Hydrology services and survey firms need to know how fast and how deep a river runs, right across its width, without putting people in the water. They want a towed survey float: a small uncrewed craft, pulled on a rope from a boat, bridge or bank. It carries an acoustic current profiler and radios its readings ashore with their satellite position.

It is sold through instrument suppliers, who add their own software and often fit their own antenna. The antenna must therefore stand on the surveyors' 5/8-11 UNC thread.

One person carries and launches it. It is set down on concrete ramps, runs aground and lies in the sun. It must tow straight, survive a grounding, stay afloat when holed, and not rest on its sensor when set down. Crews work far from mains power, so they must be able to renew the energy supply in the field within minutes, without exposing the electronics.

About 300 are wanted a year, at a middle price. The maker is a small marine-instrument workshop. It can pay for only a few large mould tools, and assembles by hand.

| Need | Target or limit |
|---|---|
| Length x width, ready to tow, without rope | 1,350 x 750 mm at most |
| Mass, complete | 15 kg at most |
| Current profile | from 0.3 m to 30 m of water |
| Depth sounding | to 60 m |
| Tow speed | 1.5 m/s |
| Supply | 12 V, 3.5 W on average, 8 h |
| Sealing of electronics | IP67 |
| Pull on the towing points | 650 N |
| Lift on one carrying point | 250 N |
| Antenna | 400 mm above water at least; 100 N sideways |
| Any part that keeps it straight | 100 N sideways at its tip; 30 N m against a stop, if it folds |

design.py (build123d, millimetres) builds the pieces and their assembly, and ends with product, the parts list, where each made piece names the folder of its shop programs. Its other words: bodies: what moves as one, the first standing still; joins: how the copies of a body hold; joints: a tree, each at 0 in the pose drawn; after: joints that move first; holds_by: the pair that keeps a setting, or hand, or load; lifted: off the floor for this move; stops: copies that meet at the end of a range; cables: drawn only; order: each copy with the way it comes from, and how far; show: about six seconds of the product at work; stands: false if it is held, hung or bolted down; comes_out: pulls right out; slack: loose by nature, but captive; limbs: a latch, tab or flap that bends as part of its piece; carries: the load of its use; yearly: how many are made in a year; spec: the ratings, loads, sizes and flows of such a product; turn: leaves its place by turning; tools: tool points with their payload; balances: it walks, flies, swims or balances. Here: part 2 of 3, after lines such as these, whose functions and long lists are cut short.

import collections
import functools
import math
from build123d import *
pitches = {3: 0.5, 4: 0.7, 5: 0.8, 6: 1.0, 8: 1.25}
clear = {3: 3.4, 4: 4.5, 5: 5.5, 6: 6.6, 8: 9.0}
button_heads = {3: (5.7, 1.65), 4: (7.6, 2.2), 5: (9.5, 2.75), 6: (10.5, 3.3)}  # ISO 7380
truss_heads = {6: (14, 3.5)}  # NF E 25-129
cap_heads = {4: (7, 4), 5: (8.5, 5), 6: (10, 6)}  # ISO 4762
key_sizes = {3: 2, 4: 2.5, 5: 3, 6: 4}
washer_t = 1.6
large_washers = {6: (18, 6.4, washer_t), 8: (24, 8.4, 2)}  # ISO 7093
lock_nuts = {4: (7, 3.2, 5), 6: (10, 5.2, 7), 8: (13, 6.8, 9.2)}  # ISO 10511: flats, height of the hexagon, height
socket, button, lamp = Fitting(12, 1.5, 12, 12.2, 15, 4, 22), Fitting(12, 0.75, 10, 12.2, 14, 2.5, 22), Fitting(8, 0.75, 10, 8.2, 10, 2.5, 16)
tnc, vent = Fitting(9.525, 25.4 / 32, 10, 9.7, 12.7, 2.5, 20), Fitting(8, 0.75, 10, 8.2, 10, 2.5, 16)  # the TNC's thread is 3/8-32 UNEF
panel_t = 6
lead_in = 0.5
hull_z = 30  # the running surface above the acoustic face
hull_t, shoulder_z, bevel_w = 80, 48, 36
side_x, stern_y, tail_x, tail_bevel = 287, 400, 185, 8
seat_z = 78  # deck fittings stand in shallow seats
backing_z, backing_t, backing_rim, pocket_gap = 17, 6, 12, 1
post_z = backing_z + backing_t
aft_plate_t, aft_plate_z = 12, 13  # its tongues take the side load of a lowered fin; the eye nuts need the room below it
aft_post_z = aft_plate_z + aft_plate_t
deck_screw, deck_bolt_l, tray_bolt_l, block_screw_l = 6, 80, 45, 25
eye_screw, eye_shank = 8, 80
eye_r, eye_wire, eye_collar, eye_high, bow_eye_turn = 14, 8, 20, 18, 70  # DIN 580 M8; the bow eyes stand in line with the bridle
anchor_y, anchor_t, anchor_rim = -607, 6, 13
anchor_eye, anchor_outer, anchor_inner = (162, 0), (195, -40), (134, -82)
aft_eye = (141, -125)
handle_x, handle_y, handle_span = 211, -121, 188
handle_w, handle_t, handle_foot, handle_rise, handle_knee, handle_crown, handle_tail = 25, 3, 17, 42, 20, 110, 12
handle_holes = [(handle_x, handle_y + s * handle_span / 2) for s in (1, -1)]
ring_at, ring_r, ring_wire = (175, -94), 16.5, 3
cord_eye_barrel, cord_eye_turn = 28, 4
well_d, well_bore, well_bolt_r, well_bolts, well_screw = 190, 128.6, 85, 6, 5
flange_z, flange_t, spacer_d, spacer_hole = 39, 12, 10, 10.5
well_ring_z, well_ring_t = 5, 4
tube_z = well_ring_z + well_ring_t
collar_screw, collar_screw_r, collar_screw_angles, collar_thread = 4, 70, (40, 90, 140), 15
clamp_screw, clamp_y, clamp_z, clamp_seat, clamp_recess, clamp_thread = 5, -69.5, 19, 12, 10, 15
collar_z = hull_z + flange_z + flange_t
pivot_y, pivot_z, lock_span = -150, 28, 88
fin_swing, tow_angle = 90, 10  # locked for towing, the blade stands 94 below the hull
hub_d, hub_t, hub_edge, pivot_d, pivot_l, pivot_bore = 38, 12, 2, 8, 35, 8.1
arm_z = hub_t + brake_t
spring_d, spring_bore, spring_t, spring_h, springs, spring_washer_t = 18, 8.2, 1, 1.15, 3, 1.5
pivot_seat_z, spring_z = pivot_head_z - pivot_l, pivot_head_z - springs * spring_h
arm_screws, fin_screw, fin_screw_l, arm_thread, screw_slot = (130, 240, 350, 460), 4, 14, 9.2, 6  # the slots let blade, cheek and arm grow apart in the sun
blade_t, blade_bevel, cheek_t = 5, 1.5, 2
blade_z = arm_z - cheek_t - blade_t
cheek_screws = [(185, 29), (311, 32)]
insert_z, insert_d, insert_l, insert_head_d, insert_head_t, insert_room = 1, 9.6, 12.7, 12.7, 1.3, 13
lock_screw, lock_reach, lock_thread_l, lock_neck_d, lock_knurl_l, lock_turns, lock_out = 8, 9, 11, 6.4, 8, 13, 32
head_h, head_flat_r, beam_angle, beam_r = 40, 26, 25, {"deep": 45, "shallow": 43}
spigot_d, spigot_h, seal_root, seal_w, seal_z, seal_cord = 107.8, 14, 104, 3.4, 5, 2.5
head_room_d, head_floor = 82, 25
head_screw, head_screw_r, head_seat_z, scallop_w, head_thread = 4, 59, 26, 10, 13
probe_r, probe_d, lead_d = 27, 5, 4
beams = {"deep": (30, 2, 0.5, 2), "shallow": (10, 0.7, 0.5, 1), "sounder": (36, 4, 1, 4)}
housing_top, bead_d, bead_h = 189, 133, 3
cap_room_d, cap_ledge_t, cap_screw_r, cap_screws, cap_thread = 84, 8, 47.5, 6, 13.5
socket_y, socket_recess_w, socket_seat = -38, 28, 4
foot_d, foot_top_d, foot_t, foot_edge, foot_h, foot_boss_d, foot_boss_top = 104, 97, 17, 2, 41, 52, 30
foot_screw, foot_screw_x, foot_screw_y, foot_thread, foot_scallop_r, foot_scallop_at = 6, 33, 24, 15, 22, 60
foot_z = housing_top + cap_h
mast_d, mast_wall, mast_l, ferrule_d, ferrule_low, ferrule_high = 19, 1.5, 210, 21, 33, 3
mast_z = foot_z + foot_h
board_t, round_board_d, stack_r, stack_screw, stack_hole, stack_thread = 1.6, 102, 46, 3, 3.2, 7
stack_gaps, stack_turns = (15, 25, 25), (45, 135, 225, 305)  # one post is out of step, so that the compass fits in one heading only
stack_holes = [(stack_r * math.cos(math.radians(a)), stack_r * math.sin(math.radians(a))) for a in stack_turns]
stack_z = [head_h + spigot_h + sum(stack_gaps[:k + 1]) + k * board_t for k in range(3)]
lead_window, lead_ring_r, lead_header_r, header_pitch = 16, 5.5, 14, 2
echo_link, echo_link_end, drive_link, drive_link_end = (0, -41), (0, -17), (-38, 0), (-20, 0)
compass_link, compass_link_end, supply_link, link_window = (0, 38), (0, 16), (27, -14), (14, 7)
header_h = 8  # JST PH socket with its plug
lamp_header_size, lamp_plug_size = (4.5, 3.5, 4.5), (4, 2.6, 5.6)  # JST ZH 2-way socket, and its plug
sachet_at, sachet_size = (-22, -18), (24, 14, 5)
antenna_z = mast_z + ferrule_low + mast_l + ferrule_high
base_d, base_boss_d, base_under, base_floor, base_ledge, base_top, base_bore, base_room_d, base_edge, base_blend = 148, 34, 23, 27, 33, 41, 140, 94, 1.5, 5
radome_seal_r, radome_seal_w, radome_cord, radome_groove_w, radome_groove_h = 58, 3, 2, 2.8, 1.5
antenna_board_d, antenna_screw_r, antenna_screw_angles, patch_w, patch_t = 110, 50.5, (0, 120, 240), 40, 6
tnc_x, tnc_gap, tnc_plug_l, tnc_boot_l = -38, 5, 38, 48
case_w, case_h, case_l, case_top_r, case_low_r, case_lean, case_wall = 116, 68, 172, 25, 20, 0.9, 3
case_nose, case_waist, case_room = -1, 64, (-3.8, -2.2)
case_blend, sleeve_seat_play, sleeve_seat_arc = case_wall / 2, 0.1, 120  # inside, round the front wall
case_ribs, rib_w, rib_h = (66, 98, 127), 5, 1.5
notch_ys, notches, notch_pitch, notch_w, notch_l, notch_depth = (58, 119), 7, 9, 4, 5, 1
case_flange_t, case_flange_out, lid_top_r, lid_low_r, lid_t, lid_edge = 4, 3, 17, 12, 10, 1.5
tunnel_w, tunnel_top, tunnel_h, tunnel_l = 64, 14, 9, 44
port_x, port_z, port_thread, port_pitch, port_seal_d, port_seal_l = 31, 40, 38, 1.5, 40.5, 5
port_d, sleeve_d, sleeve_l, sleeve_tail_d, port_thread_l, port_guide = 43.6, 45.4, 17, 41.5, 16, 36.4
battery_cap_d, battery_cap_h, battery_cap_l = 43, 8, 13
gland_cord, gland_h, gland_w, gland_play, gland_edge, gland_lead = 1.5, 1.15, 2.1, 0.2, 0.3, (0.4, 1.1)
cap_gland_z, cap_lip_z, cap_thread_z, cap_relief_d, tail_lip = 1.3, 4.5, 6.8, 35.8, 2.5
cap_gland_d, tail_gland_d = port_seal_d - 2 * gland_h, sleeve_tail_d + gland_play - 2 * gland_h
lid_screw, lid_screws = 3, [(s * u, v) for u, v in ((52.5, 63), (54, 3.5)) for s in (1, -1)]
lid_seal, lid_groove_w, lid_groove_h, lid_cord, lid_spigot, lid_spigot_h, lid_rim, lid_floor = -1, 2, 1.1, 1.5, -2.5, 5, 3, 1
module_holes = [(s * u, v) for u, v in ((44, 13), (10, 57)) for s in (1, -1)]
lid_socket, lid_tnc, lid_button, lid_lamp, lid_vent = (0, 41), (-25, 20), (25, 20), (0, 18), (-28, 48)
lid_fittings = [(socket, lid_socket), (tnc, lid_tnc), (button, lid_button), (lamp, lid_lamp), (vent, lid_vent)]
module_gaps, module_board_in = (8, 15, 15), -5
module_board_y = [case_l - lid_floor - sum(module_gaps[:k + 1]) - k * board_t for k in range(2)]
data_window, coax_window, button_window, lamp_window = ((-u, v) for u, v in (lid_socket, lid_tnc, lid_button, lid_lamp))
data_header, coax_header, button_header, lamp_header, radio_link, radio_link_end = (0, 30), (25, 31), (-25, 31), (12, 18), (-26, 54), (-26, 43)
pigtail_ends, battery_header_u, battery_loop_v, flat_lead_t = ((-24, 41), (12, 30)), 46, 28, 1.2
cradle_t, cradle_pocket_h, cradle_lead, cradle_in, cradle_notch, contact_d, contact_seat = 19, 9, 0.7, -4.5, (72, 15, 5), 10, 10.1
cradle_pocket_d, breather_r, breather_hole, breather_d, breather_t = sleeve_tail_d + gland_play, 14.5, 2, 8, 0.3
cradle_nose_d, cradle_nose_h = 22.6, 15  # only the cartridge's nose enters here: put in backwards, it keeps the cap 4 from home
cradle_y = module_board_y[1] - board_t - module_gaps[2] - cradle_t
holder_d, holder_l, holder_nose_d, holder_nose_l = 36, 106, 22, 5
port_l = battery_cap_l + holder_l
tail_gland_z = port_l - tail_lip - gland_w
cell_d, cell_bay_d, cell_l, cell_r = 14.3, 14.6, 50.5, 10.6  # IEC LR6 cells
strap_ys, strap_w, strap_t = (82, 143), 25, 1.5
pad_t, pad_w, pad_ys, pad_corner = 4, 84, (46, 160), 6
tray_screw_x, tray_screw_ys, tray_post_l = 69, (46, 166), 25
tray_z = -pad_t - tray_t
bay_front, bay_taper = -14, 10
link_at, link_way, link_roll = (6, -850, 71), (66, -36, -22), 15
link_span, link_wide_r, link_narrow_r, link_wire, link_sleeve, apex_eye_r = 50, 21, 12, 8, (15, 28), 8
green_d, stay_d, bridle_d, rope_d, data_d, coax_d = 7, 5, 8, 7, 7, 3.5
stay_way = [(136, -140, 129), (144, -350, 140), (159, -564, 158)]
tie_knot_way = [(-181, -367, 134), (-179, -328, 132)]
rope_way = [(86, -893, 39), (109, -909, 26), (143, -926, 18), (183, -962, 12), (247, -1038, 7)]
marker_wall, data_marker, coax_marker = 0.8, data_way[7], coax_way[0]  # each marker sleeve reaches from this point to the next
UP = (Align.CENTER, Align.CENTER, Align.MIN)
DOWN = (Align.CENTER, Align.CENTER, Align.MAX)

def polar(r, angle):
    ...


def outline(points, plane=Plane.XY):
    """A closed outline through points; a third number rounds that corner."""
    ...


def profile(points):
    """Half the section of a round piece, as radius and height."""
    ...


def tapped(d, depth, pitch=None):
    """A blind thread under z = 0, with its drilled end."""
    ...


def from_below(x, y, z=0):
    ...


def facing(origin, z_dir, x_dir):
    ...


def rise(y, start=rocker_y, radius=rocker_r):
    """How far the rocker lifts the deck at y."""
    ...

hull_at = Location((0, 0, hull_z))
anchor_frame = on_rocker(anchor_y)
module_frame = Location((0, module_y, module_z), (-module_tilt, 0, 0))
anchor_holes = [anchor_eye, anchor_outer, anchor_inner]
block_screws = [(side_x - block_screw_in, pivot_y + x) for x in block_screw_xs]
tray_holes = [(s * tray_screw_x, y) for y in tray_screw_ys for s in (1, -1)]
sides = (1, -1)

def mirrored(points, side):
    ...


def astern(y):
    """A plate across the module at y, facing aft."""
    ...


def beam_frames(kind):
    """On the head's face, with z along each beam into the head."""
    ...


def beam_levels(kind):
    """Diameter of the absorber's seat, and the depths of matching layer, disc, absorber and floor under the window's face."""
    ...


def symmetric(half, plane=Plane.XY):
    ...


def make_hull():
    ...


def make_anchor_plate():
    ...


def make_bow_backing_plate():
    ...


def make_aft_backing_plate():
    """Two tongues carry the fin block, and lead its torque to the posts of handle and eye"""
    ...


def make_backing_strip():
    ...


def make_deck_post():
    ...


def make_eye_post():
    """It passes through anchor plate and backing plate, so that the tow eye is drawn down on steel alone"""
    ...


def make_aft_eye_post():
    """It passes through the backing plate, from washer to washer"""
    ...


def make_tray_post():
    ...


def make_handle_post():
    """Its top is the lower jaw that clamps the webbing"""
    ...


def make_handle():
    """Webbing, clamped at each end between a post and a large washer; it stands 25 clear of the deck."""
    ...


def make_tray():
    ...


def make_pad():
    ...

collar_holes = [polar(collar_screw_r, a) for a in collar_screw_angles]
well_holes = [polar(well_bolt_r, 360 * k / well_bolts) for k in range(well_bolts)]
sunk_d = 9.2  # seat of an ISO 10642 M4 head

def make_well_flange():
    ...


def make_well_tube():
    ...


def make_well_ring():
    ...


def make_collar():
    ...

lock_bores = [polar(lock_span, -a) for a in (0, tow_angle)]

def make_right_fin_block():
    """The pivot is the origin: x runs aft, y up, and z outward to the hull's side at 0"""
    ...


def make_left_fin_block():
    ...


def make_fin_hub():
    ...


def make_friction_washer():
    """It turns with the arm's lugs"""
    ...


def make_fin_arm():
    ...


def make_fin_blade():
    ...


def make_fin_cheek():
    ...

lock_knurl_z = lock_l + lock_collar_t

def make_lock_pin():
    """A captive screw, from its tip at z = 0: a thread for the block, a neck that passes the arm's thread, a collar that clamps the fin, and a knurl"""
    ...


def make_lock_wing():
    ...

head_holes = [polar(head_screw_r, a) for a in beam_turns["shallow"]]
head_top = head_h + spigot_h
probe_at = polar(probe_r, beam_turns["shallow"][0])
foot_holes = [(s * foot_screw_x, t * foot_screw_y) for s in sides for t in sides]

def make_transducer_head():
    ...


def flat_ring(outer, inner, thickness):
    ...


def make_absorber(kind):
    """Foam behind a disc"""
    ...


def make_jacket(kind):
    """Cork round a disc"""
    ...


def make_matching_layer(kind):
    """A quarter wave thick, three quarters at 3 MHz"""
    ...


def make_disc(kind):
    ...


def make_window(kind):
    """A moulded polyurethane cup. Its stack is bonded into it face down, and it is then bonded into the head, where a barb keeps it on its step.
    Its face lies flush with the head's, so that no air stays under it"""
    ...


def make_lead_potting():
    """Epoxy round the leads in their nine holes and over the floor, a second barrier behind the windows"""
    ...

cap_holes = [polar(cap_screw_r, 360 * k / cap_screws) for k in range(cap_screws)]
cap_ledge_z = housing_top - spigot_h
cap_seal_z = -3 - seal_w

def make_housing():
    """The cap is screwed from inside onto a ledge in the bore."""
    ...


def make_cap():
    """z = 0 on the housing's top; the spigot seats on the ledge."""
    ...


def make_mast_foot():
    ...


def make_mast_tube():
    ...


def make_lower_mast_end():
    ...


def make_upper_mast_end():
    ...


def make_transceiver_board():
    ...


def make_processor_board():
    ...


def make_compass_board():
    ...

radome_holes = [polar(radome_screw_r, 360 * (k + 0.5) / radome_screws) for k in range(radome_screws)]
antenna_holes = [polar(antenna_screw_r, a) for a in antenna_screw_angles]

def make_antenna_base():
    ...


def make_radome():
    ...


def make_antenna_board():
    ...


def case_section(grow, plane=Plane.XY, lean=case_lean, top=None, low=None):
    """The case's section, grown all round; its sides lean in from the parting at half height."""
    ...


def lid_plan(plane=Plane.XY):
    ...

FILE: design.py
def tunnel(lift):
    """The hollow under the case's nose."""
    with BuildPart() as wedge:
        shape = [(tunnel_w / 2 + 5, -2), (tunnel_top / 2, tunnel_h, 12), (-tunnel_top / 2, tunnel_h, 12), (-tunnel_w / 2 - 5, -2), (0, -20)]
        way = Vector(0, tunnel_l, -tunnel_h)
        extrude(outline([(u, v + lift, *r) for u, v, *r in shape], Plane(astern(-1))), 1.4 * way.length, dir=way.normalized())
    return wedge.part


def case_outside():
    stations = [(0, case_nose - 2.5), (0.8, case_nose - 0.8), (2.5, case_nose), (case_waist - rib_w, 0)]
    for y in case_ribs:
        stations += [(y - rib_w / 2, 0), (y - rib_w / 2 + rib_h, rib_h), (y + rib_w / 2 - rib_h, rib_h), (y + rib_w / 2, 0)]
    stations.append((case_l - case_flange_t - 2, 0))
    with BuildPart() as shell:
        loft([case_section(grow, Plane(astern(y))) for y, grow in stations] + [lid_plan(Plane(astern(y))) for y in (case_l - case_flange_t, case_l)], ruled=True)
        add(tunnel(0), mode=Mode.SUBTRACT)
        with BuildSketch(Plane.XY.offset(case_h - notch_depth)):
            with Locations(*[(0, y) for y in notch_ys]):
                with GridLocations(notch_pitch, 0, notches, 1):
                    Rectangle(notch_w, notch_l)
        extrude(amount=2 * notch_depth, taper=-bay_taper, mode=Mode.SUBTRACT)
    return shell.part


def sleeve_seat():
    """Room for a battery tube's shoulder, where it comes close to the side wall"""
    r = sleeve_d / 2 + sleeve_seat_play
    with BuildPart() as seat:
        revolve(profile([(0, 0), (r, 0), (r + sleeve_seat_play, case_blend), (0, case_blend)]), Axis.Z, sleeve_seat_arc)
    return seat.part


def case_inside(past=1):
    with BuildPart() as room:
        loft([case_section(grow, Plane(astern(y))) for y, grow in zip((case_wall, case_l + past), case_room)], ruled=True)
        add(tunnel(case_wall), mode=Mode.SUBTRACT)
        fillet(room.faces().sort_by(Axis.Y)[0].edges(), case_blend)
        with Locations(*[port * Pos(0, 0, case_wall) * Rot(0, 0, turn - sleeve_seat_arc / 2) for port, turn in zip(ports, (0, 180))]):
            add(sleeve_seat())
    return room.part


ports = [astern(0) * Pos(s * port_x, port_z) for s in sides]


def make_case():
    """y runs aft from the front face."""
    with BuildPart() as case:
        add(case_outside())
        add(case_inside(), mode=Mode.SUBTRACT)
        with Locations(*ports):
            Cylinder(port_d / 2, case_wall, align=UP, mode=Mode.SUBTRACT)
        with Locations(*[astern(case_l) * Pos(u, v) for u, v in lid_screws]):
            Cylinder((lid_screw + 1) / 2, case_flange_t + 2, align=DOWN, mode=Mode.SUBTRACT)
    return case.part


port_spigot_d, port_spigot_lead = port_d - 0.1, 0.4


def make_port_sleeve():
    """A battery tube, bonded into the case from inside: seal bore and thread for the cap in front, and behind a ring that seals it in the cradle"""
    seal, spigot, r, tail, thread, guide = port_seal_d / 2, port_spigot_d / 2, sleeve_d / 2, sleeve_tail_d / 2, port_thread / 2, port_guide / 2
    root, (ease, run) = tail_gland_d / 2, gland_lead
    with BuildPart() as sleeve:
        revolve(profile([(seal + ease, 0), (spigot - port_spigot_lead, 0), (spigot, port_spigot_lead), (spigot, case_wall), (r, case_wall), (r, sleeve_l), (tail, sleeve_l + r - tail),
                         (tail, tail_gland_z), (root, tail_gland_z), (root, tail_gland_z + gland_w), (tail, tail_gland_z + gland_w), (tail, port_l - 1), (tail - 1, port_l),
                         (guide, port_l), (guide, port_thread_l), (thread, port_thread_l), (thread, port_seal_l), (seal, port_seal_l), (seal, run)]), Axis.Z)
    return sleeve.part


def make_lid():
    with BuildPart() as lid:
        extrude(lid_plan(), lid_t)
        chamfer(lid.edges().group_by(Axis.Z)[-1], lid_edge)
        with BuildSketch():
            add(case_section(lid_seal + lid_groove_w / 2, lean=0))
            add(case_section(lid_seal - lid_groove_w / 2, lean=0), mode=Mode.SUBTRACT)
        extrude(amount=lid_groove_h, mode=Mode.SUBTRACT)
        extrude(case_section(lid_spigot), lid_spigot_h, dir=(0, 0, -1))
        chamfer(lid.edges().group_by(Axis.Z)[0], 2 * lead_in)
        extrude(case_section(lid_spigot - lid_rim, Plane.XY.offset(-lid_floor)), lid_spigot_h, dir=(0, 0, -1), mode=Mode.SUBTRACT)
        with Locations(*lid_screws):
            Hole(clear[lid_screw] / 2)
        for fitting, place in lid_fittings:
            with Locations(from_below(*place, -lid_spigot_h)):
                CounterBoreHole(fitting.hole / 2, fitting.room / 2, lid_spigot_h + lid_t - panel_t)
        with Locations(*[from_below(u, v, -lid_floor) for u, v in module_holes]):
            add(tapped(stack_screw, stack_thread), mode=Mode.SUBTRACT)
    return lid.part


def make_battery_cap():
    """The head lies under z = 0; above it the ring's groove, a lip that keeps the ring on the cap, a relief and the thread."""
    r, thread, land, root, relief = battery_cap_d / 2, port_thread / 2, (port_seal_d - gland_play) / 2, cap_gland_d / 2, cap_relief_d / 2
    with BuildPart() as cap:
        revolve(profile([(0, -battery_cap_h), (r - 1, -battery_cap_h), (r, -battery_cap_h + 1), (r, 0), (land, 0), (land, cap_gland_z), (root, cap_gland_z), (root, cap_gland_z + gland_w), (land, cap_gland_z + gland_w),
                         (land, cap_lip_z - gland_edge), (land - gland_edge, cap_lip_z), (relief, cap_lip_z), (relief, cap_thread_z), (thread, cap_thread_z), (thread, battery_cap_l - 1), (thread - 1, battery_cap_l), (0, battery_cap_l)]), Axis.Z)
    return cap.part


battery_ways = [(s * port_x, port_z) for s in sides]
breathers = [(u, v + breather_r) for u, v in battery_ways]


def cradle_plan():
    width, height, corner = cradle_notch
    with BuildSketch() as plan:
        add(case_section(cradle_in, lean=0))
        RectangleRounded(width, 2 * height, corner, mode=Mode.SUBTRACT)
    return plan.sketch


def make_cradle():
    """The bulkhead that closes both battery tubes: drips and leaking cells stay in front of it, and gas leaves through two membranes"""
    with BuildPart() as cradle:
        extrude(cradle_plan(), cradle_t)
        with Locations(*[from_below(u, v) for u, v in battery_ways]):
            CounterBoreHole(contact_seat / 2, cradle_pocket_d / 2, cradle_pocket_h)
            Cylinder(cradle_nose_d / 2, cradle_nose_h, align=DOWN, mode=Mode.SUBTRACT)
            Cone(cradle_pocket_d / 2, cradle_pocket_d / 2 + cradle_lead, cradle_lead / math.tan(math.radians(30)), align=DOWN, mode=Mode.SUBTRACT)
        with Locations(*module_holes):
            Hole(clear[stack_screw] / 2)
        with Locations(*breathers):
            Hole(breather_hole / 2)
    return cradle.part


def module_board(windows):
    with BuildPart() as board:
        with BuildSketch():
            add(case_section(module_board_in, lean=0))
            with Locations(*windows):
                SlotOverall(*link_window, mode=Mode.SUBTRACT)
        extrude(amount=board_t)
        with Locations(*module_holes):
            Hole(stack_hole / 2)
    return board.part


def make_radio_board():
    return module_board([data_window, button_window, lamp_window, coax_window])


def make_power_board():
    return module_board([data_window, button_window, lamp_window, radio_link])


# ================================================================ bought parts
@functools.cache
def screw(kind, d, length):
    """A button, truss, cap or countersunk socket screw; the head bears on z = 0."""
    r = d / 2
    if kind in ("button", "truss"):
        across, high = (button_heads if kind == "button" else truss_heads)[d]
        head = [(across / 2, 0), (across / 2, 0.15 * high), (0.45 * across, 0.4 * high), (0.21 * across, high), (0, high)]
    elif kind == "cap":
        across, high = cap_heads[d]
        head = [(across / 2, 0), (across / 2, 0.9 * high), (0.45 * across, high), (0, high)]
    else:
        high, head = 0, [(1.12 * d, 0), (0, 0)]
    with BuildPart() as part:
        revolve(profile([(0, -length), (0.8 * r, -length), (r, -length + 0.1 * d), (r, 0 if high else -0.62 * d), *head]), Axis.Z)
        with BuildSketch(Plane.XY.offset(high)):
            RegularPolygon(key_sizes[d] / 2, 6, major_radius=False)
        extrude(amount=-0.35 * d, mode=Mode.SUBTRACT)
    return part.part


def make_tapping_screw():
    with BuildPart() as part:
        revolve(profile([(0, -16), (0.3, -16), (1.45, -13.7), (1.45, 0), (2.75, 0), (2.75, 1.4), (1.8, 2.4), (0, 2.4)]), Axis.Z)
    return part.part


def make_shoulder_screw():
    """ISO 7379; the shoulder seats on z = 0."""
    with BuildPart() as part:
        Cylinder(deck_screw / 2, 11, align=DOWN)
        Cylinder(pivot_d / 2 - 0.01, pivot_l, align=UP)
        with Locations((0, 0, pivot_l)):
            Cylinder(6.5, 5.5, align=UP)
        chamfer(part.edges().sort_by(Axis.Z)[-1], lead_in)
        with BuildSketch(Plane.XY.offset(pivot_l + 5.5)):
            RegularPolygon(2, 6, major_radius=False)
        extrude(amount=-3.3, mode=Mode.SUBTRACT)
    return part.part


def make_disc_spring():
    inner, outer = spring_bore / 2, spring_d / 2
    with BuildPart() as part:
        revolve(profile([(inner, spring_h - spring_t), (outer, 0), (outer, spring_t), (inner, spring_h)]), Axis.Z)
    return part.part


def make_insert(d, length):
    with BuildPart() as part:
        Cylinder((d + 1) / 2, length, align=DOWN)
        Hole(d / 2)
    return part.part


def make_lock_insert():
    """Its mouth is on z = 0, and its head at the far end takes the pull."""
    with BuildPart() as part:
        Cylinder(insert_d / 2, insert_l, align=DOWN)
        with Locations((0, 0, -insert_l)):
            Cylinder(insert_head_d / 2, insert_head_t, align=DOWN)
        Hole(lock_screw / 2)
    return part.part


@functools.cache
def lock_nut(d):
    flats, hexagon, high = lock_nuts[d]
    edge = 0.062 * flats
    with BuildPart() as part:
        revolve(profile([(d / 2, 0), (flats / 2, 0), (0.58 * flats, edge), (0.58 * flats, hexagon - edge), (flats / 2, hexagon), (0.47 * flats, hexagon), (0.4 * flats, high), (d / 2, high)]), Axis.Z)
        with BuildSketch():
            RegularPolygon(flats / 2, 6, major_radius=False)
        extrude(amount=high, mode=Mode.INTERSECT)
    return part.part


def make_o_ring(bore, cord):
    with BuildPart() as part:
        Torus((bore + cord) / 2, cord / 2)
    return part.part


def make_lid_seal():
    path = case_section(lid_seal, lean=0).wire()
    with BuildPart() as part:
        with BuildSketch(Plane(path @ 0, z_dir=path % 0)):
            Circle(lid_cord / 2)
        sweep(path=path)
    return part.part


def make_eye_bolt():
    with BuildPart() as part:
        Cylinder(eye_screw / 2, eye_shank, align=DOWN)
        Cone(eye_collar / 2, eye_collar / 2 - 2, 6, align=UP)
        with Locations((0, 0, eye_high + 0.5)):
            Torus(eye_r, eye_wire / 2, rotation=(90, 0, 0))
    return part.part


def make_cord_eye():
    """A swaged end; its barrel points along y."""
    with BuildPart() as part:
        Cylinder(9, washer_t, align=UP)
        with Locations((0, 8)):
            Box(7, 12, washer_t, align=UP)
        with Locations(facing((0, 11, 4.6), (0, 1, 0), (1, 0, 0))):
            Cylinder(4.5, cord_eye_barrel - 11, align=UP)
        Hole(3.2)
    return part.part


def make_carabiner():
    """Its wide end is centred on the origin, and it points along x."""
    lean = math.degrees(math.asin((link_wide_r - link_narrow_r) / link_span))
    wide, narrow = Vector(polar(link_wide_r, 90 - lean)), Vector(link_span, 0) + Vector(polar(link_narrow_r, 90 - lean))
    with BuildPart() as part:
        with BuildLine() as path:
            Line(wide, narrow)
            ThreePointArc(narrow, (link_span + link_narrow_r, 0), (narrow.X, -narrow.Y))
            Line((narrow.X, -narrow.Y), (wide.X, -wide.Y))
            ThreePointArc((wide.X, -wide.Y), (-link_wide_r, 0), wide)
        with BuildSketch(Plane(wide, z_dir=narrow - wide)):
            Circle(link_wire / 2)
        sweep(path=path.line)
        gate = [Vector(p.X, -p.Y) for p in (wide, narrow)]
        with Locations(Plane(gate[0] * 0.6 + gate[1] * 0.4, z_dir=gate[1] - gate[0])):
            Cylinder(link_sleeve[0] / 2, link_sleeve[1])
    return part.part


def make_knot(cord, turns):
    """A barrel knot along z."""
    with BuildPart() as part:
        with Locations(*[(0, 0, (k - (turns - 1) / 2) * 0.85 * cord) for k in range(turns)]):
            Torus(cord, cord / 2)
    return part.part


def make_eye_knot():
    """The bridle's eye round the bar of the carabiner or an eye bolt, and the knot above it."""
    with BuildPart() as part:
        Torus(apex_eye_r, 3, rotation=(90, 0, 0))
        with Locations((0, 0, apex_eye_r + 9)):
            add(make_knot(7, 3))
    return part.part


def make_strap():
    x, under = case_w / 2, tray_z
    with BuildPart() as part:
        with BuildSketch():
            for grow, mode in ((strap_t, Mode.ADD), (0, Mode.SUBTRACT)):
                half = [(x + grow, under - grow, 0.5 + grow), (x + grow, case_h / 2), (x - case_lean + grow, case_h + grow, case_top_r + grow)]
                add(symmetric(half), mode=mode)
        extrude(amount=strap_w / 2, both=True)
    return part.part


def standoff_thread(length):
    return min(stack_thread, length - 3)


def make_standoff(length):
    """Brass, M3: a stud under z = 0 and a tapped top."""
    with BuildPart() as part:
        with BuildSketch():
            RegularPolygon(2.75, 6, major_radius=False)
        extrude(amount=length)
        Cylinder(stack_screw / 2, 6, align=DOWN)
        with Locations((0, 0, length)):
            Cylinder(stack_screw / 2, standoff_thread(length), align=DOWN, mode=Mode.SUBTRACT)
    return part.part


def make_header(ways):
    """A keyed JST PH socket with its plug."""
    with BuildPart() as part:
        Box(2 * ways + 1.9, 4.5, 6, align=UP)
        Box(2 * ways + 1, 3.4, header_h, align=UP)
    return part.part


def make_lamp_header():
    """A keyed JST ZH socket with its plug: no lead that carries 12 V fits it"""
    with BuildPart() as part:
        Box(*lamp_header_size, align=UP)
        Box(*lamp_plug_size, align=UP)
    return part.part


def make_coax_header():
    """An MMCX socket with its straight plug."""
    with BuildPart() as part:
        Box(4, 4, 4, align=UP)
        Cylinder(1.7, header_h, align=UP)
    return part.part


def bulkhead(fitting, flats, flange, nose_d, nose_l):
    """A panel fitting with a seal of its own under its flange; its stem lies under z = 0."""
    with BuildPart() as part:
        Cylinder(fitting.d / 2, fitting.stem, align=DOWN)
        with BuildSketch():
            RegularPolygon(flats / 2, 6, major_radius=False)
        extrude(amount=flange)
        Cylinder(nose_d / 2, flange + nose_l, align=UP)
    return part.part


def make_panel_nut(fitting):
    with BuildPart() as part:
        with BuildSketch():
            RegularPolygon(fitting.flats / 2, 6, major_radius=False)
        extrude(amount=fitting.nut_h)
        Hole(fitting.d / 2)
    return part.part


socket_flange, socket_nose, socket_nose_l, plug_bore, plug_l = 5, 14, 10, 13.4, 42
# The profiler's connector is of the low-profile kind: its plug goes in from the open front of the recess, and a rubber strap on top locks it, so nothing is turned in there
elbow_d, elbow_z, elbow_h, elbow_edge, elbow_body, elbow_l, elbow_tail_d = 22, 12, 14, 4, 35, 54, 10
elbow_nose, elbow_nose_l = (14, 8), 8
latch_span, latch_tab, latch_w, latch_t, latch_stud_d, latch_head_d, latch_head_t = 29, 9, 12, 2, 5, 6.4, 1.5
elbow_top = elbow_z + elbow_h / 2


def make_socket():
    return bulkhead(socket, 19, socket_flange, socket_nose, socket_nose_l)


def make_tnc_socket():
    return bulkhead(tnc, 14, 3, 11, 11)


def make_button():
    return bulkhead(button, 16, 2, 10, 2)


def make_lamp():
    return bulkhead(lamp, 11, 2, 6, 2)


def make_vent():
    return bulkhead(vent, 12, 2, 11, 3)


def elbow_section(y):
    """Across the plug, facing forward."""
    return Plane((0, -y, elbow_z), x_dir=(1, 0, 0), z_dir=(0, -1, 0))


def latch_stud():
    stud, head = latch_stud_d / 2, latch_head_d / 2
    with BuildPart() as part:
        revolve(profile([(0, 0), (stud, 0), (stud, latch_t), (head, latch_t), (head, latch_t + latch_head_t / 3), (stud, latch_t + latch_head_t), (0, latch_t + latch_head_t)]), Axis.Z)
    return part.part


def make_elbow_socket():
    """A right-angle bulkhead with a seal of its own under its head; its stem lies under z = 0, and its pins point to -y."""
    with BuildPart() as part:
        with BuildSketch():
            Circle(elbow_d / 2)
            Rectangle(elbow_d, elbow_d / 2, align=(Align.CENTER, Align.MAX))
        extrude(amount=elbow_top)
        fillet(part.edges().group_by(Axis.Z)[-1].sort_by(Axis.Y)[1:], elbow_edge)
        Cylinder(socket.d / 2, socket.stem, align=DOWN)
        with BuildSketch(elbow_section(elbow_d / 2)):
            SlotOverall(*elbow_nose)
        extrude(amount=elbow_nose_l)
        with Locations((0, 0, elbow_top)):
            add(latch_stud())
    return part.part


def make_elbow_plug():
    """In the frame of its socket. Its tail stands 28 clear of the profiler, where the hand takes it."""
    with BuildPart() as part:
        with BuildSketch(elbow_section(elbow_d / 2)):
            RectangleRounded(elbow_d, elbow_h, elbow_edge)
        extrude(amount=elbow_body - elbow_d / 2)
        with Locations(elbow_section(elbow_body)):
            Cone(elbow_h / 2 - lead_in, elbow_tail_d / 2, elbow_l - elbow_body, align=UP)
        with BuildSketch(elbow_section(elbow_d / 2)):
            SlotOverall(*elbow_nose)
        extrude(amount=elbow_nose_l, mode=Mode.SUBTRACT)
        with Locations((0, -latch_span, elbow_top)):
            add(latch_stud())
    return part.part


def make_plug_strap():
    """It stays on the socket's stud, and is drawn over the plug's by its tab"""
    with BuildPart() as part:
        with BuildSketch():
            with Locations((0, -(latch_span + latch_tab) / 2)):
                SlotCenterToCenter(latch_span + latch_tab, latch_w, rotation=90)
        extrude(amount=latch_t)
        with Locations((0, 0), (0, -latch_span)):
            Hole(latch_stud_d / 2)
    return part.part


def make_straight_plug():
    with BuildPart() as part:
        revolve(profile([(plug_bore / 2, 0), (10, 0), (10, 20), (7, 24), (5, plug_l), (0, plug_l), (0, socket_nose_l), (plug_bore / 2, socket_nose_l)]), Axis.Z)
    return part.part


def make_tnc_plug():
    with BuildPart() as part:
        revolve(profile([(5.5, 0), (7.5, 0), (7.5, 16), (6, 17), (6, tnc_plug_l), (0, tnc_plug_l), (0, 9), (5.5, 9)]), Axis.Z)
    return part.part


def make_tnc_boot():
    with BuildPart() as part:
        Cone(5.5, 2.5, tnc_boot_l, align=UP)
        Hole(coax_d / 2 + 0.05)
    return part.part


def block(length, width, height, corner):
    with BuildPart() as part:
        Box(length, width, height, align=UP)
        fillet(part.edges().filter_by(Axis.Z), corner)
    return part.part


holder_end = (holder_l - 2 * cell_l) / 2
cell_turns = (45, 135, 225, 315)


def make_holder():
    """Four open channels, each with two cells end to end, and a nose that bears the contacts."""
    with BuildPart() as part:
        Cylinder(holder_d / 2, holder_l, align=UP)
        with Locations((0, 0, holder_l)):
            Cone(holder_nose_d / 2, holder_nose_d / 2 - 1, holder_nose_l, align=UP)
        with Locations((0, 0, holder_end)):
            with PolarLocations(cell_r, 4, cell_turns[0]):
                Cylinder(cell_bay_d / 2, 2 * cell_l, align=UP, mode=Mode.SUBTRACT)
                with Locations((cell_d / 2, 0)):
                    Box(cell_d, cell_d - 0.8, 2 * cell_l, align=UP, mode=Mode.SUBTRACT)
    return part.part


def make_cell():
    r = cell_d / 2
    with BuildPart() as part:
        revolve(profile([(0, 0), (r - 0.4, 0), (r, 0.5), (r, cell_l - 1.7), (r - 0.4, cell_l - 1.2), (2.55, cell_l - 1.2), (2.55, cell_l), (0, cell_l)]), Axis.Z)
    return part.part


contact_front = cradle_y + cradle_nose_h - battery_cap_l - holder_l - holder_nose_l


def make_contact():
    """Two concentric spring contacts, as the cartridge presses them; z = 0 on the pocket's floor."""
    with BuildPart() as part:
        Cylinder(contact_d / 2, cradle_t - cradle_nose_h + 1, align=UP)
        Cylinder(9, contact_front, align=DOWN)
    return part.part


# ================================================================ places
def flat_pair(frame, thickness):
    """A flat piece on the right, and turned over on the left."""
    return [frame, frame * Pos(0, 0, thickness) * Rot(0, 180, 0)]


def spots(frame, points, z=0, below=False):
    return [frame * (from_below(x, y, z) if below else Pos(x, y, z)) for x, y in points]


def both(points):
    return [p for side in sides for p in mirrored(points, side)]


anchor_at, module_at = hull_at * anchor_frame, hull_at * module_frame
fin_at = [facing((s * side_x, pivot_y, hull_z + pivot_z), (s, 0, 0), (0, 1, 0)) for s in sides]  # x aft, z outward
upright_at = [facing((s * side_x, pivot_y, hull_z + pivot_z), (s, 0, 0), (0, s, 0)) for s in sides]  # y up, z outward


def fin_plates(z, thickness):
    return [fin_at[0] * Pos(0, 0, z), fin_at[1] * Pos(0, 0, z + thickness) * Rot(180, 0, 0)]


def fin_spots(points, z, below=False):
    return [place for at, s in zip(fin_at, sides) for place in spots(at, [(x, s * y) for x, y in points], z, below)]


antenna_at, cap_at = Pos(0, 0, antenna_z), Pos(0, 0, housing_top)
socket_at = cap_at * Pos(0, socket_y, socket_seat)
tnc_at = [antenna_at * from_below(tnc_x, 0, base_under), module_at * astern(case_l + lid_t) * Pos(*lid_tnc)]
lid_in, lid_at, lid_out = (module_at * astern(case_l + y) for y in (-lid_floor, 0, lid_t))
radio_at, power_at = (module_at * facing((0, y, 0), (0, -1, 0), (1, 0, 0)) for y in module_board_y)
cradle_at = module_at * astern(cradle_y)
transceiver_at, processor_at, compass_at = (Pos(0, 0, z) for z in stack_z)
port_at = [module_at * port for port in ports]
link_place = Plane(link_at, x_dir=link_way, z_dir=Vector(link_way).cross(Vector(0, 0, 1)).cross(Vector(link_way))).location * Rot(link_roll, 0, 0) * Pos(link_wide_r, 0)
link_eye = link_place * Pos(-link_wide_r, 0) * Rot(0, -25, 0)
# The head's leads end in three plugs of different sizes: the turn of each plug's place, and what its pairs of pins serve
head_plugs = {0: [("sounder", 1)], 90: [("deep", k) for k in (1, 2, 3, 4)], 270: [*[("shallow", k) for k in (1, 2, 3, 4)], ("probe", 1)]}
head_plug_at = [transceiver_at * Rot(0, 0, turn) * Pos(lead_header_r, 0, board_t) * Rot(0, 0, 90) for turn in head_plugs]
bow_eye_at = [anchor_at * Pos(s * anchor_eye[0], anchor_eye[1], seat_z + anchor_t) * Rot(0, 0, 90 - s * (90 - bow_eye_turn)) for s in sides]  # x aft, in the plane of the ring
bridle_eye_at = [at * facing((-eye_r, 0, eye_high + 0.5), (-1, 0, 0), (0, 1, 0)) for at in bow_eye_at]
battery_headers = [(s * battery_header_u, port_z) for s in sides]
cell_places = [port * Rot(0, 0, turn) * (Pos(cell_r, 0, battery_cap_l + holder_end + k * cell_l) if n % 2 else from_below(cell_r, 0, battery_cap_l + holder_end + (k + 1) * cell_l))
               for port in port_at for n, turn in enumerate(cell_turns) for k in range(2)]


def under_deck(drop):
    """The lower ends of the M6 through bolts, that far under their backing plates."""
    return (spots(anchor_at, both(anchor_holes[1:]), backing_z - drop, True) + spots(hull_at, both(handle_holes), aft_plate_z - drop, True)
            + spots(module_at, tray_holes, tray_z - tray_post_l - backing_t - drop, True))


def under_eyes(drop):
    return spots(anchor_at, both([anchor_eye]), backing_z - drop, True) + spots(hull_at, both([aft_eye]), aft_plate_z - drop, True)


def on_side(way, side):
    return [(side * x, y, z) for x, y, z in way]


def knot_at(way):
    return Plane(way[0], z_dir=Vector(way[1]) - Vector(way[0])).location


if __name__ == "__main__":
    deck_washer, eye_washer, eye_washer_t = flat_ring(*large_washers[deck_screw]), flat_ring(*large_washers[eye_screw]), large_washers[eye_screw][2]
    bow_plate, aft_plate, strip, anchor_plate = make_bow_backing_plate(), make_aft_backing_plate(), make_backing_strip(), make_anchor_plate()
    deck_post, eye_post, tray_post, handle_post, handle = make_deck_post(), make_eye_post(), make_tray_post(), make_handle_post(), make_handle()

    fin_hub, friction_washer, fin_arm, fin_blade, fin_cheek = make_fin_hub(), make_friction_washer(), make_fin_arm(), make_fin_blade(), make_fin_cheek()
    lock_pin, lock_wing, battery_cap = make_lock_pin(), make_lock_wing(), make_battery_cap()
    eye_bolt, cell, header_2, header_4 = make_eye_bolt(), make_cell(), make_header(2), make_header(4)
    standoffs = {length: make_standoff(length) for length in {*stack_gaps, *module_gaps}}
    assembly = Compound(children=[
        hull_at * make_hull(),  # Hull-1
        *[at * bow_plate for at in flat_pair(anchor_at * Pos(0, 0, backing_z), backing_t)],  # Bow backing plate
        *[at * aft_plate for at in flat_pair(hull_at * Pos(0, 0, aft_plate_z), aft_plate_t)],  # Aft backing plate
        *[module_at * Pos(0, y, tray_z - tray_post_l - backing_t) * strip for y in tray_screw_ys],  # Backing strip
        *[at * deck_post for at in spots(anchor_at, both(anchor_holes[1:]), post_z)],  # Deck post
        *[at * handle_post for at in spots(hull_at, both(handle_holes), aft_post_z)],  # Handle post
        *[at * eye_post for at in spots(anchor_at, both([anchor_eye]), backing_z)],  # Eye post
        *[at * make_aft_eye_post() for at in spots(hull_at, both([aft_eye]), aft_plate_z)],  # Aft eye post
        *[at * tray_post for at in spots(module_at, tray_holes, tray_z - tray_post_l)],  # Tray post
        *[at * screw("button", deck_screw, block_screw_l) for at in spots(hull_at, both(block_screws), aft_plate_z, True)],  # Bottom screw
        *[at * anchor_plate for at in flat_pair(anchor_at * Pos(0, 0, seat_z), anchor_t)],  # Anchor plate
        *[at * eye_bolt for at in bow_eye_at + spots(hull_at, both([aft_eye]), seat_z + eye_washer_t)],  # Eye bolt
        *[at * eye_washer for at in under_eyes(0) + spots(hull_at, both([aft_eye]), seat_z)],  # Eye washer
        *[at * lock_nut(eye_screw) for at in under_eyes(eye_washer_t)],  # Eye nut
        *[at * Rot(0, 0, s * cord_eye_turn) * make_cord_eye() for at, s in zip(spots(anchor_at, both([anchor_outer]), seat_z + anchor_t), sides)],  # Cord eye
        *[at * Rot(0, 0, 90) * handle for at in spots(hull_at, both([(handle_x, handle_y)]), seat_z)],  # Handle
        *[at * deck_washer for at in spots(anchor_at, both([anchor_inner]), seat_z + anchor_t) + spots(hull_at, both(handle_holes), seat_z + handle_t)],  # Deck washer
        *[at * screw("truss", deck_screw, deck_bolt_l) for at in spots(anchor_at, both(anchor_holes[1:]), seat_z + anchor_t + washer_t) + spots(hull_at, both(handle_holes), seat_z + handle_t + washer_t)],  # Deck screw
        *[at * screw("button", deck_screw, tray_bolt_l) for at in spots(module_at, tray_holes, -pad_t)],  # Tray screw
        *[at * deck_washer for at in under_deck(0) + fin_spots([(0, 0)], pivot_seat_z, True)],  # Nut washer
        *[at * lock_nut(deck_screw) for at in under_deck(washer_t)],  # Deck nut
        *[at * make_o_ring(2 * ring_r - ring_wire, ring_wire) for at in spots(hull_at, both([ring_at]), hull_t + ring_wire / 2 + rise(ring_at[1] - ring_r))],  # Cord ring
        link_place * make_carabiner(),  # Carabiner-1
        *[knot_at(on_side(way, s)) * make_knot(stay_d + 1, 3) for way in (stay_way, stay_way[::-1]) for s in sides],  # Stay knot
        *[at * make_eye_knot() for at in bridle_eye_at],  # Bridle knot
        link_eye * make_eye_knot(),  # Apex knot-1
        knot_at(tie_knot_way) * make_knot(stay_d + 1, 2),  # Tie knot-1
        knot_at(rope_way) * Pos(0, 0, 10) * make_knot(rope_d + 1, 4),  # Rope knot-1
        module_at * Pos(0, 0, tray_z) * make_tray(),  # Tray-1
        module_at * Pos(0, 0, -pad_t) * make_pad(),  # Pad-1
        *[module_at * astern(y) * make_strap() for y in strap_ys],  # Strap
        hull_at * Pos(0, 0, flange_z) * make_well_flange(),  # Well flange-1
        hull_at * Pos(0, 0, tube_z) * make_well_tube(),  # Well tube-1
        hull_at * Pos(0, 0, well_ring_z) * make_well_ring(),  # Well ring-1
        *[at * flat_ring(spacer_d, 5.3, flange_z - tube_z) for at in spots(hull_at, well_holes, tube_z)],  # Well spacer
        *[at * flat_ring(10, 5.3, 1) for at in spots(hull_at, well_holes, well_ring_z - 1)],  # Well washer
        *[at * screw("button", well_screw, 45) for at in spots(hull_at, well_holes, well_ring_z - 1, True)],  # Well bolt
        Pos(0, 0, collar_z) * make_collar(),  # Collar-1
        *[at * screw("sunk", collar_screw, 25) for at in spots(hull_at, collar_holes, flange_z + sunk_d / 2 - 1.12 * collar_screw, True)],  # Collar screw
        facing((clamp_seat, clamp_y, collar_z + clamp_z), (1, 0, 0), (0, 1, 0)) * screw("cap", clamp_screw, 25),  # Clamp screw-1
        upright_at[0] * make_right_fin_block(),  # Right fin block-1
        upright_at[1] * make_left_fin_block(),  # Left fin block-1
        *[at * Rot(0, 0, -s * fin_swing / 2) * fin_hub for at, s in zip(fin_at, sides)],  # Fin hub
        *[at * Pos(0, 0, hub_t) * friction_washer for at in fin_at],  # Friction washer
        *[at * Pos(0, 0, arm_z) * fin_arm for at in fin_at],  # Fin arm
        *[at * make_lock_insert() for at in fin_spots(lock_bores, insert_z)],  # Lock insert
        *[at * fin_cheek for at in fin_plates(arm_z - cheek_t, cheek_t)],  # Fin cheek
        *[at * fin_blade for at in fin_plates(blade_z, blade_t)],  # Fin blade
        *[at * lock_nut(fin_screw) for at in fin_spots(cheek_screws, arm_z)],  # Cheek nut
        *[at * screw("button", fin_screw, fin_screw_l) for at in fin_spots(cheek_screws, blade_z, True)],  # Cheek screw
        *[at * screw("button", fin_screw, fin_screw_l) for at in fin_spots([(x, 0) for x in arm_screws], blade_z, True)],  # Arm screw
        *[at * Pos(0, 0, spring_z - spring_washer_t) * flat_ring(spring_d, 8.4, spring_washer_t) for at in fin_at],  # Pivot washer
        *[at * Pos(0, 0, spring_z + (k + k % 2) * spring_h) * Rot(180 * (k % 2), 0, 0) * make_disc_spring() for at in fin_at for k in range(springs)],  # Disc spring
        *[at * Pos(0, 0, pivot_seat_z) * make_shoulder_screw() for at in fin_at],  # Pivot screw
        *[at * lock_nut(deck_screw) for at in fin_spots([(0, 0)], pivot_seat_z - washer_t, True)],  # Pivot nut
        *[at * Pos(lock_span, 0, -lock_reach) * lock_pin for at in fin_at],  # Lock pin
        *[at * Pos(lock_span, 0, lock_knurl_z - lock_reach) * Rot(0, 0, -90 * s) * lock_wing for at, s in zip(fin_at, sides)],  # Lock wing
        Location() * make_transducer_head(),  # Transducer head-1
        *[at * Pos(0, 0, beam_levels("deep")[3]) * make_absorber("deep") for at in beam_frames("deep")],  # Deep beam absorber
        *[at * Pos(0, 0, beam_levels("deep")[3] - beams["deep"][3]) * make_jacket("deep") for at in beam_frames("deep")],  # Deep beam jacket
        *[at * Pos(0, 0, beam_levels("deep")[2]) * make_disc("deep") for at in beam_frames("deep")],  # Deep beam disc
        *[at * Pos(0, 0, beam_levels("deep")[1]) * make_matching_layer("deep") for at in beam_frames("deep")],  # Deep beam matching layer
        *[at * make_window("deep") for at in beam_frames("deep")],  # Deep beam window
        *[at * Pos(0, 0, beam_levels("shallow")[3]) * make_absorber("shallow") for at in beam_frames("shallow")],  # Shallow beam absorber
        *[at * Pos(0, 0, beam_levels("shallow")[3] - beams["shallow"][3]) * make_jacket("shallow") for at in beam_frames("shallow")],  # Shallow beam jacket
        *[at * Pos(0, 0, beam_levels("shallow")[2]) * make_disc("shallow") for at in beam_frames("shallow")],  # Shallow beam disc
        *[at * Pos(0, 0, beam_levels("shallow")[1]) * make_matching_layer("shallow") for at in beam_frames("shallow")],  # Shallow beam matching layer
        *[at * make_window("shallow") for at in beam_frames("shallow")],  # Shallow beam window
        Pos(0, 0, beam_levels("sounder")[3]) * make_absorber("sounder"),  # Sounder absorber-1
        Pos(0, 0, beam_levels("sounder")[3] - beams["sounder"][3]) * make_jacket("sounder"),  # Sounder jacket-1
        Pos(0, 0, beam_levels("sounder")[2]) * make_disc("sounder"),  # Sounder disc-1
        Pos(0, 0, beam_levels("sounder")[1]) * make_matching_layer("sounder"),  # Sounder matching layer-1
        Location() * make_window("sounder"),  # Sounder window-1
        Pos(*probe_at, 1) * flat_ring(probe_d - 0.1, 0, head_floor),  # Thermistor-1
        Location() * make_lead_potting(),  # Lead potting-1
        *[Pos(0, 0, z + seal_w / 2) * make_o_ring(seal_root, seal_cord) for z in (head_h + seal_z, housing_top + cap_seal_z)],  # Housing seal
        *[at * standoffs[8] for at in spots(lid_in, module_holes, 0, True)],  # Standoff 8
        *[at * standoffs[15] for at in spots(Location(), stack_holes, head_top) + spots(radio_at, module_holes, board_t) + spots(power_at, module_holes, board_t)],  # Standoff 15
        *[at * standoffs[25] for board in (transceiver_at, processor_at) for at in spots(board, stack_holes, board_t)],  # Standoff 25
        transceiver_at * make_transceiver_board(),  # Transceiver board-1
        processor_at * make_processor_board(),  # Processor board-1
        compass_at * make_compass_board(),  # Compass board-1
        *[at * screw("button", stack_screw, 6) for at in spots(compass_at, stack_holes, board_t) + spots(antenna_at, antenna_holes, base_ledge + board_t)],  # Board screw
        *[at * header_2 for at in [head_plug_at[0], *[at * Rot(0, 0, 90) for at in spots(power_at, battery_headers, board_t)]]],  # Header 2-way
        power_at * Pos(*button_header, board_t) * make_header(3),  # Header 3-way-1
        power_at * Pos(*lamp_header, board_t) * Rot(0, 0, 90) * make_lamp_header(),  # Lamp header-1
        *[at * header_4 for at in spots(processor_at, [compass_link], board_t) + spots(compass_at, [compass_link_end], board_t) + spots(power_at, [data_header], board_t)],  # Header 4-way
        processor_at * Pos(*supply_link, board_t) * make_header(5),  # Header 5-way-1
        *[board * Pos(*place, board_t) * make_header(6) for board, place in ((transceiver_at, drive_link), (processor_at, drive_link_end), (radio_at, radio_link), (power_at, radio_link_end))],  # Header 6-way
        head_plug_at[1] * make_header(8),  # Header 8-way-1
        head_plug_at[2] * make_header(10),  # Header 10-way-1
        *[at * make_header(12) for at in spots(transceiver_at, [echo_link], board_t) + spots(processor_at, [echo_link_end], board_t)],  # Header 12-way
        radio_at * Pos(*coax_header, board_t) * make_coax_header(),  # Coax header-1
        *[at * block(*sachet_size, 3) for at in (compass_at * Pos(*sachet_at, board_t), lid_in * from_below(30, 53))],  # Desiccant
        Location() * make_housing(),  # Housing-1
        *[at * screw("cap", head_screw, 25) for at in spots(Location(), head_holes, head_seat_z, True)],  # Head screw
        cap_at * make_cap(),  # Cap-1
        *[at * screw("cap", head_screw, 20) for at in spots(Location(), cap_holes, cap_ledge_z - cap_ledge_t, True)],  # Cap screw
        socket_at * make_elbow_socket(),  # Elbow socket-1
        lid_out * Pos(*lid_socket) * make_socket(),  # Socket-1
        *[at * from_below(0, 0, -panel_t) * make_panel_nut(socket) for at in (socket_at, lid_out * Pos(*lid_socket))],  # Socket nut
        socket_at * make_elbow_plug(),  # Elbow plug-1
        socket_at * Pos(0, 0, elbow_top) * make_plug_strap(),  # Plug strap-1
        lid_out * Pos(*lid_socket, socket_flange) * make_straight_plug(),  # Straight plug-1
        Pos(0, 0, foot_z) * make_mast_foot(),  # Mast foot-1
        *[at * screw("cap", foot_screw, 30) for at in spots(Location(), foot_holes, foot_z + foot_t)],  # Foot screw
        Pos(0, 0, mast_z) * make_lower_mast_end(),  # Lower mast end-1
        Pos(0, 0, mast_z + ferrule_low) * make_mast_tube(),  # Mast tube-1
        from_below(0, 0, antenna_z) * make_upper_mast_end(),  # Upper mast end-1
        antenna_at * make_antenna_base(),  # Antenna base-1
        antenna_at * Pos(0, 0, base_ledge) * make_antenna_board(),  # Antenna board-1
        antenna_at * Pos(0, 0, base_ledge + board_t) * block(patch_w, patch_w, patch_t, 4),  # Patch-1
        antenna_at * Pos(0, 0, base_ledge - radome_groove_h / 2) * make_o_ring(2 * radome_seal_r - radome_cord, radome_cord),  # Radome seal-1
        antenna_at * Pos(0, 0, base_ledge) * make_radome(),  # Radome-1
        *[at * make_tapping_screw() for at in spots(antenna_at, radome_holes, base_under, True)],  # Radome screw
        *[at * make_tnc_socket() for at in tnc_at],  # Coax socket
        *[at * from_below(0, 0, -wall) * make_panel_nut(tnc) for at, wall in zip(tnc_at, (base_floor - base_under, panel_t))],  # Coax nut
        *[at * Pos(0, 0, tnc_gap) * make_tnc_plug() for at in tnc_at],  # Coax plug
        *[at * Pos(0, 0, tnc_gap + tnc_plug_l) * make_tnc_boot() for at in tnc_at],  # Coax boot
        module_at * make_case(),  # Case-1
        *[at * make_port_sleeve() for at in port_at],  # Port sleeve
        *[at * make_insert(lid_screw, case_flange_t) for at in spots(lid_at, lid_screws)],  # Lid insert
        lid_at * make_lid(),  # Lid-1
        lid_at * Pos(0, 0, lid_groove_h / 2) * make_lid_seal(),  # Lid seal-1
        *[at * screw("button", lid_screw, 14) for at in spots(lid_out, lid_screws)],  # Lid screw
        lid_out * Pos(*lid_button) * make_button(),  # Button-1
        lid_out * from_below(*lid_button, -panel_t) * make_panel_nut(button),  # Button nut-1
        lid_out * Pos(*lid_lamp) * make_lamp(),  # Lamp-1
        lid_out * from_below(*lid_lamp, -panel_t) * make_panel_nut(lamp),  # Lamp nut-1
        lid_out * Pos(*lid_vent) * make_vent(),  # Vent-1
        lid_out * from_below(*lid_vent, -panel_t) * make_panel_nut(vent),  # Vent nut-1
        power_at * make_power_board(),  # Power board-1
        radio_at * make_radio_board(),  # Radio board-1
        cradle_at * make_cradle(),  # Cradle-1
        *[at * screw("button", stack_screw, 25) for at in spots(cradle_at, module_holes, 0, True)],  # Cradle screw
        *[at * make_contact() for at in spots(cradle_at, battery_ways, cradle_nose_h)],  # Battery contact
        *[at * Pos(0, 0, battery_cap_l) * make_holder() for at in port_at],  # Cell holder
        *[at * cell for at in cell_places],  # Cell
        *[at * flat_ring(breather_d, 0, breather_t) for at in spots(cradle_at, breathers, cradle_t)],  # Breather
        *[at * Pos(0, 0, tail_gland_z + gland_w / 2) * make_o_ring(tail_gland_d, gland_cord) for at in port_at],  # Tube seal
        *[at * Pos(0, 0, cap_gland_z + gland_w / 2) * make_o_ring(cap_gland_d, gland_cord) for at in port_at],  # Cap seal
        *[at * battery_cap for at in port_at],  # Battery cap
    ])


# ================================================================ product
def named(piece, *numbers):
    """Copies of a piece: (n) gives the first n, (a, b) those from a to b."""
    first, last = numbers if len(numbers) == 2 else (1, *(numbers or (1,)))
    return [f"{piece}-{k}" for k in range(first, last + 1)]


def one(piece, k):
    return f"{piece}-{k}"


def point(at, x=0, y=0, z=0):
    return [round(v, 2) for v in (at * Pos(x, y, z)).position]


def way_of(at, sign=1):
    return [round(sign * v, 5) for v in Plane(at).z_dir]


def put(copies, way=(0, 0, 1), travel=40):
    return {"put": copies, "from": list(way), "travel": travel}


def laid(copies, how):
    return {"put": copies, "in_place": how}


def group(name, *steps):
    return {"group": name, "steps": list(steps)}


def made(name, material, finish, **more):
    return {name: {"folder": name.lower().replace(" ", "_"), "material": material, "finish": finish, **more}}


def bought(name, what, finish=None, material=None, grams=None, **more):
    told = {"finish": finish, "material": material, "grams": grams}
    return {name: {"bought": what, **{k: v for k, v in told.items() if v}, **more}}


def thread(male, d, z0, z1, pitch=None, x=0, y=0):
    return {"male": male, "d": d, "pitch": pitch or pitches[d], "from": [x, y, z0], "to": [x, y, z1]}


def stem_thread(fitting):
    return thread(True, fitting.d, 0, -fitting.stem, fitting.pitch)


def cable(d, finish, points, start=None, end=None):
    """Through (body, point) in a smooth line, leaving and arriving in the given directions."""
    places = [Vector(*p) for _, p in points]
    legs = [b - a for a, b in zip(places, places[1:])]
    ways = [Vector(*start) if start else legs[0], *[a.normalized() * b.length + b.normalized() * a.length for a, b in zip(legs, legs[1:])], Vector(*end) if end else legs[-1]]
    return {"d": d, "finish": finish, "through": [[body, list(p), [round(v, 3) for v in way.normalized()]] for (body, p), way in zip(points, ways)]}


def marked(start, line):
    """A cable and the white sleeve that is shrunk onto it."""
    k = [place for _, place, _ in line["through"]].index(list(start))
    return [line, {"d": line["d"] + 2 * marker_wall, "finish": white, "through": line["through"][k:k + 2]}]


def on(body, points):
    return [(body, p) for p in points]


def lead(d, body, legs):
    """An inside lead through (point, direction)."""
    return {"d": d, "finish": "grey plastic", "through": [[body, p, list(way)] for p, way in legs]}


def twin(body, legs, across):
    """The two cores of a lead, side by side."""
    return [lead(1, body, [([round(v, 2) for v in Vector(*p) + Vector(*across) * s * 0.6], way) for p, way in legs]) for s in sides]


def turn_back(board, a, b, plug_h=header_h):
    """Up through a board at a, and down onto the plug at b."""
    up, down, z = way_of(board), way_of(board, -1), board_t + plug_h
    across = (Vector(point(board, *b)) - Vector(point(board, *a))).normalized()
    crown = point(board, (a[0] + b[0]) / 2, (a[1] + b[1]) / 2, z + math.dist(a, b) / 2)
    return [(point(board, *a, z), up), (crown, [round(v, 3) for v in across]), (point(board, *b, z), down)]


# The plastics that stand in the sun are UV-stabilised grades
steel, acetal, alloy, pvc, hdpe, laminate, skin = "stainless steel 316", "acetal (POM)", "aluminium 6061-T6", "PVC", "HDPE", "phenolic laminate", "#23242c paint"
black, white, grey, anodised = "#1b1b1f plastic", "#f1efec plastic", "#55585c plastic", "#18181a anodised aluminium"
beam_names = {"deep": "Deep beam", "shallow": "Shallow beam", "sounder": "Sounder"}
beam_ratings = {"deep": ("1 MHz", 11), "shallow": ("3 MHz", 0.4), "sounder": ("0.5 MHz", 31)}
pieces = {}
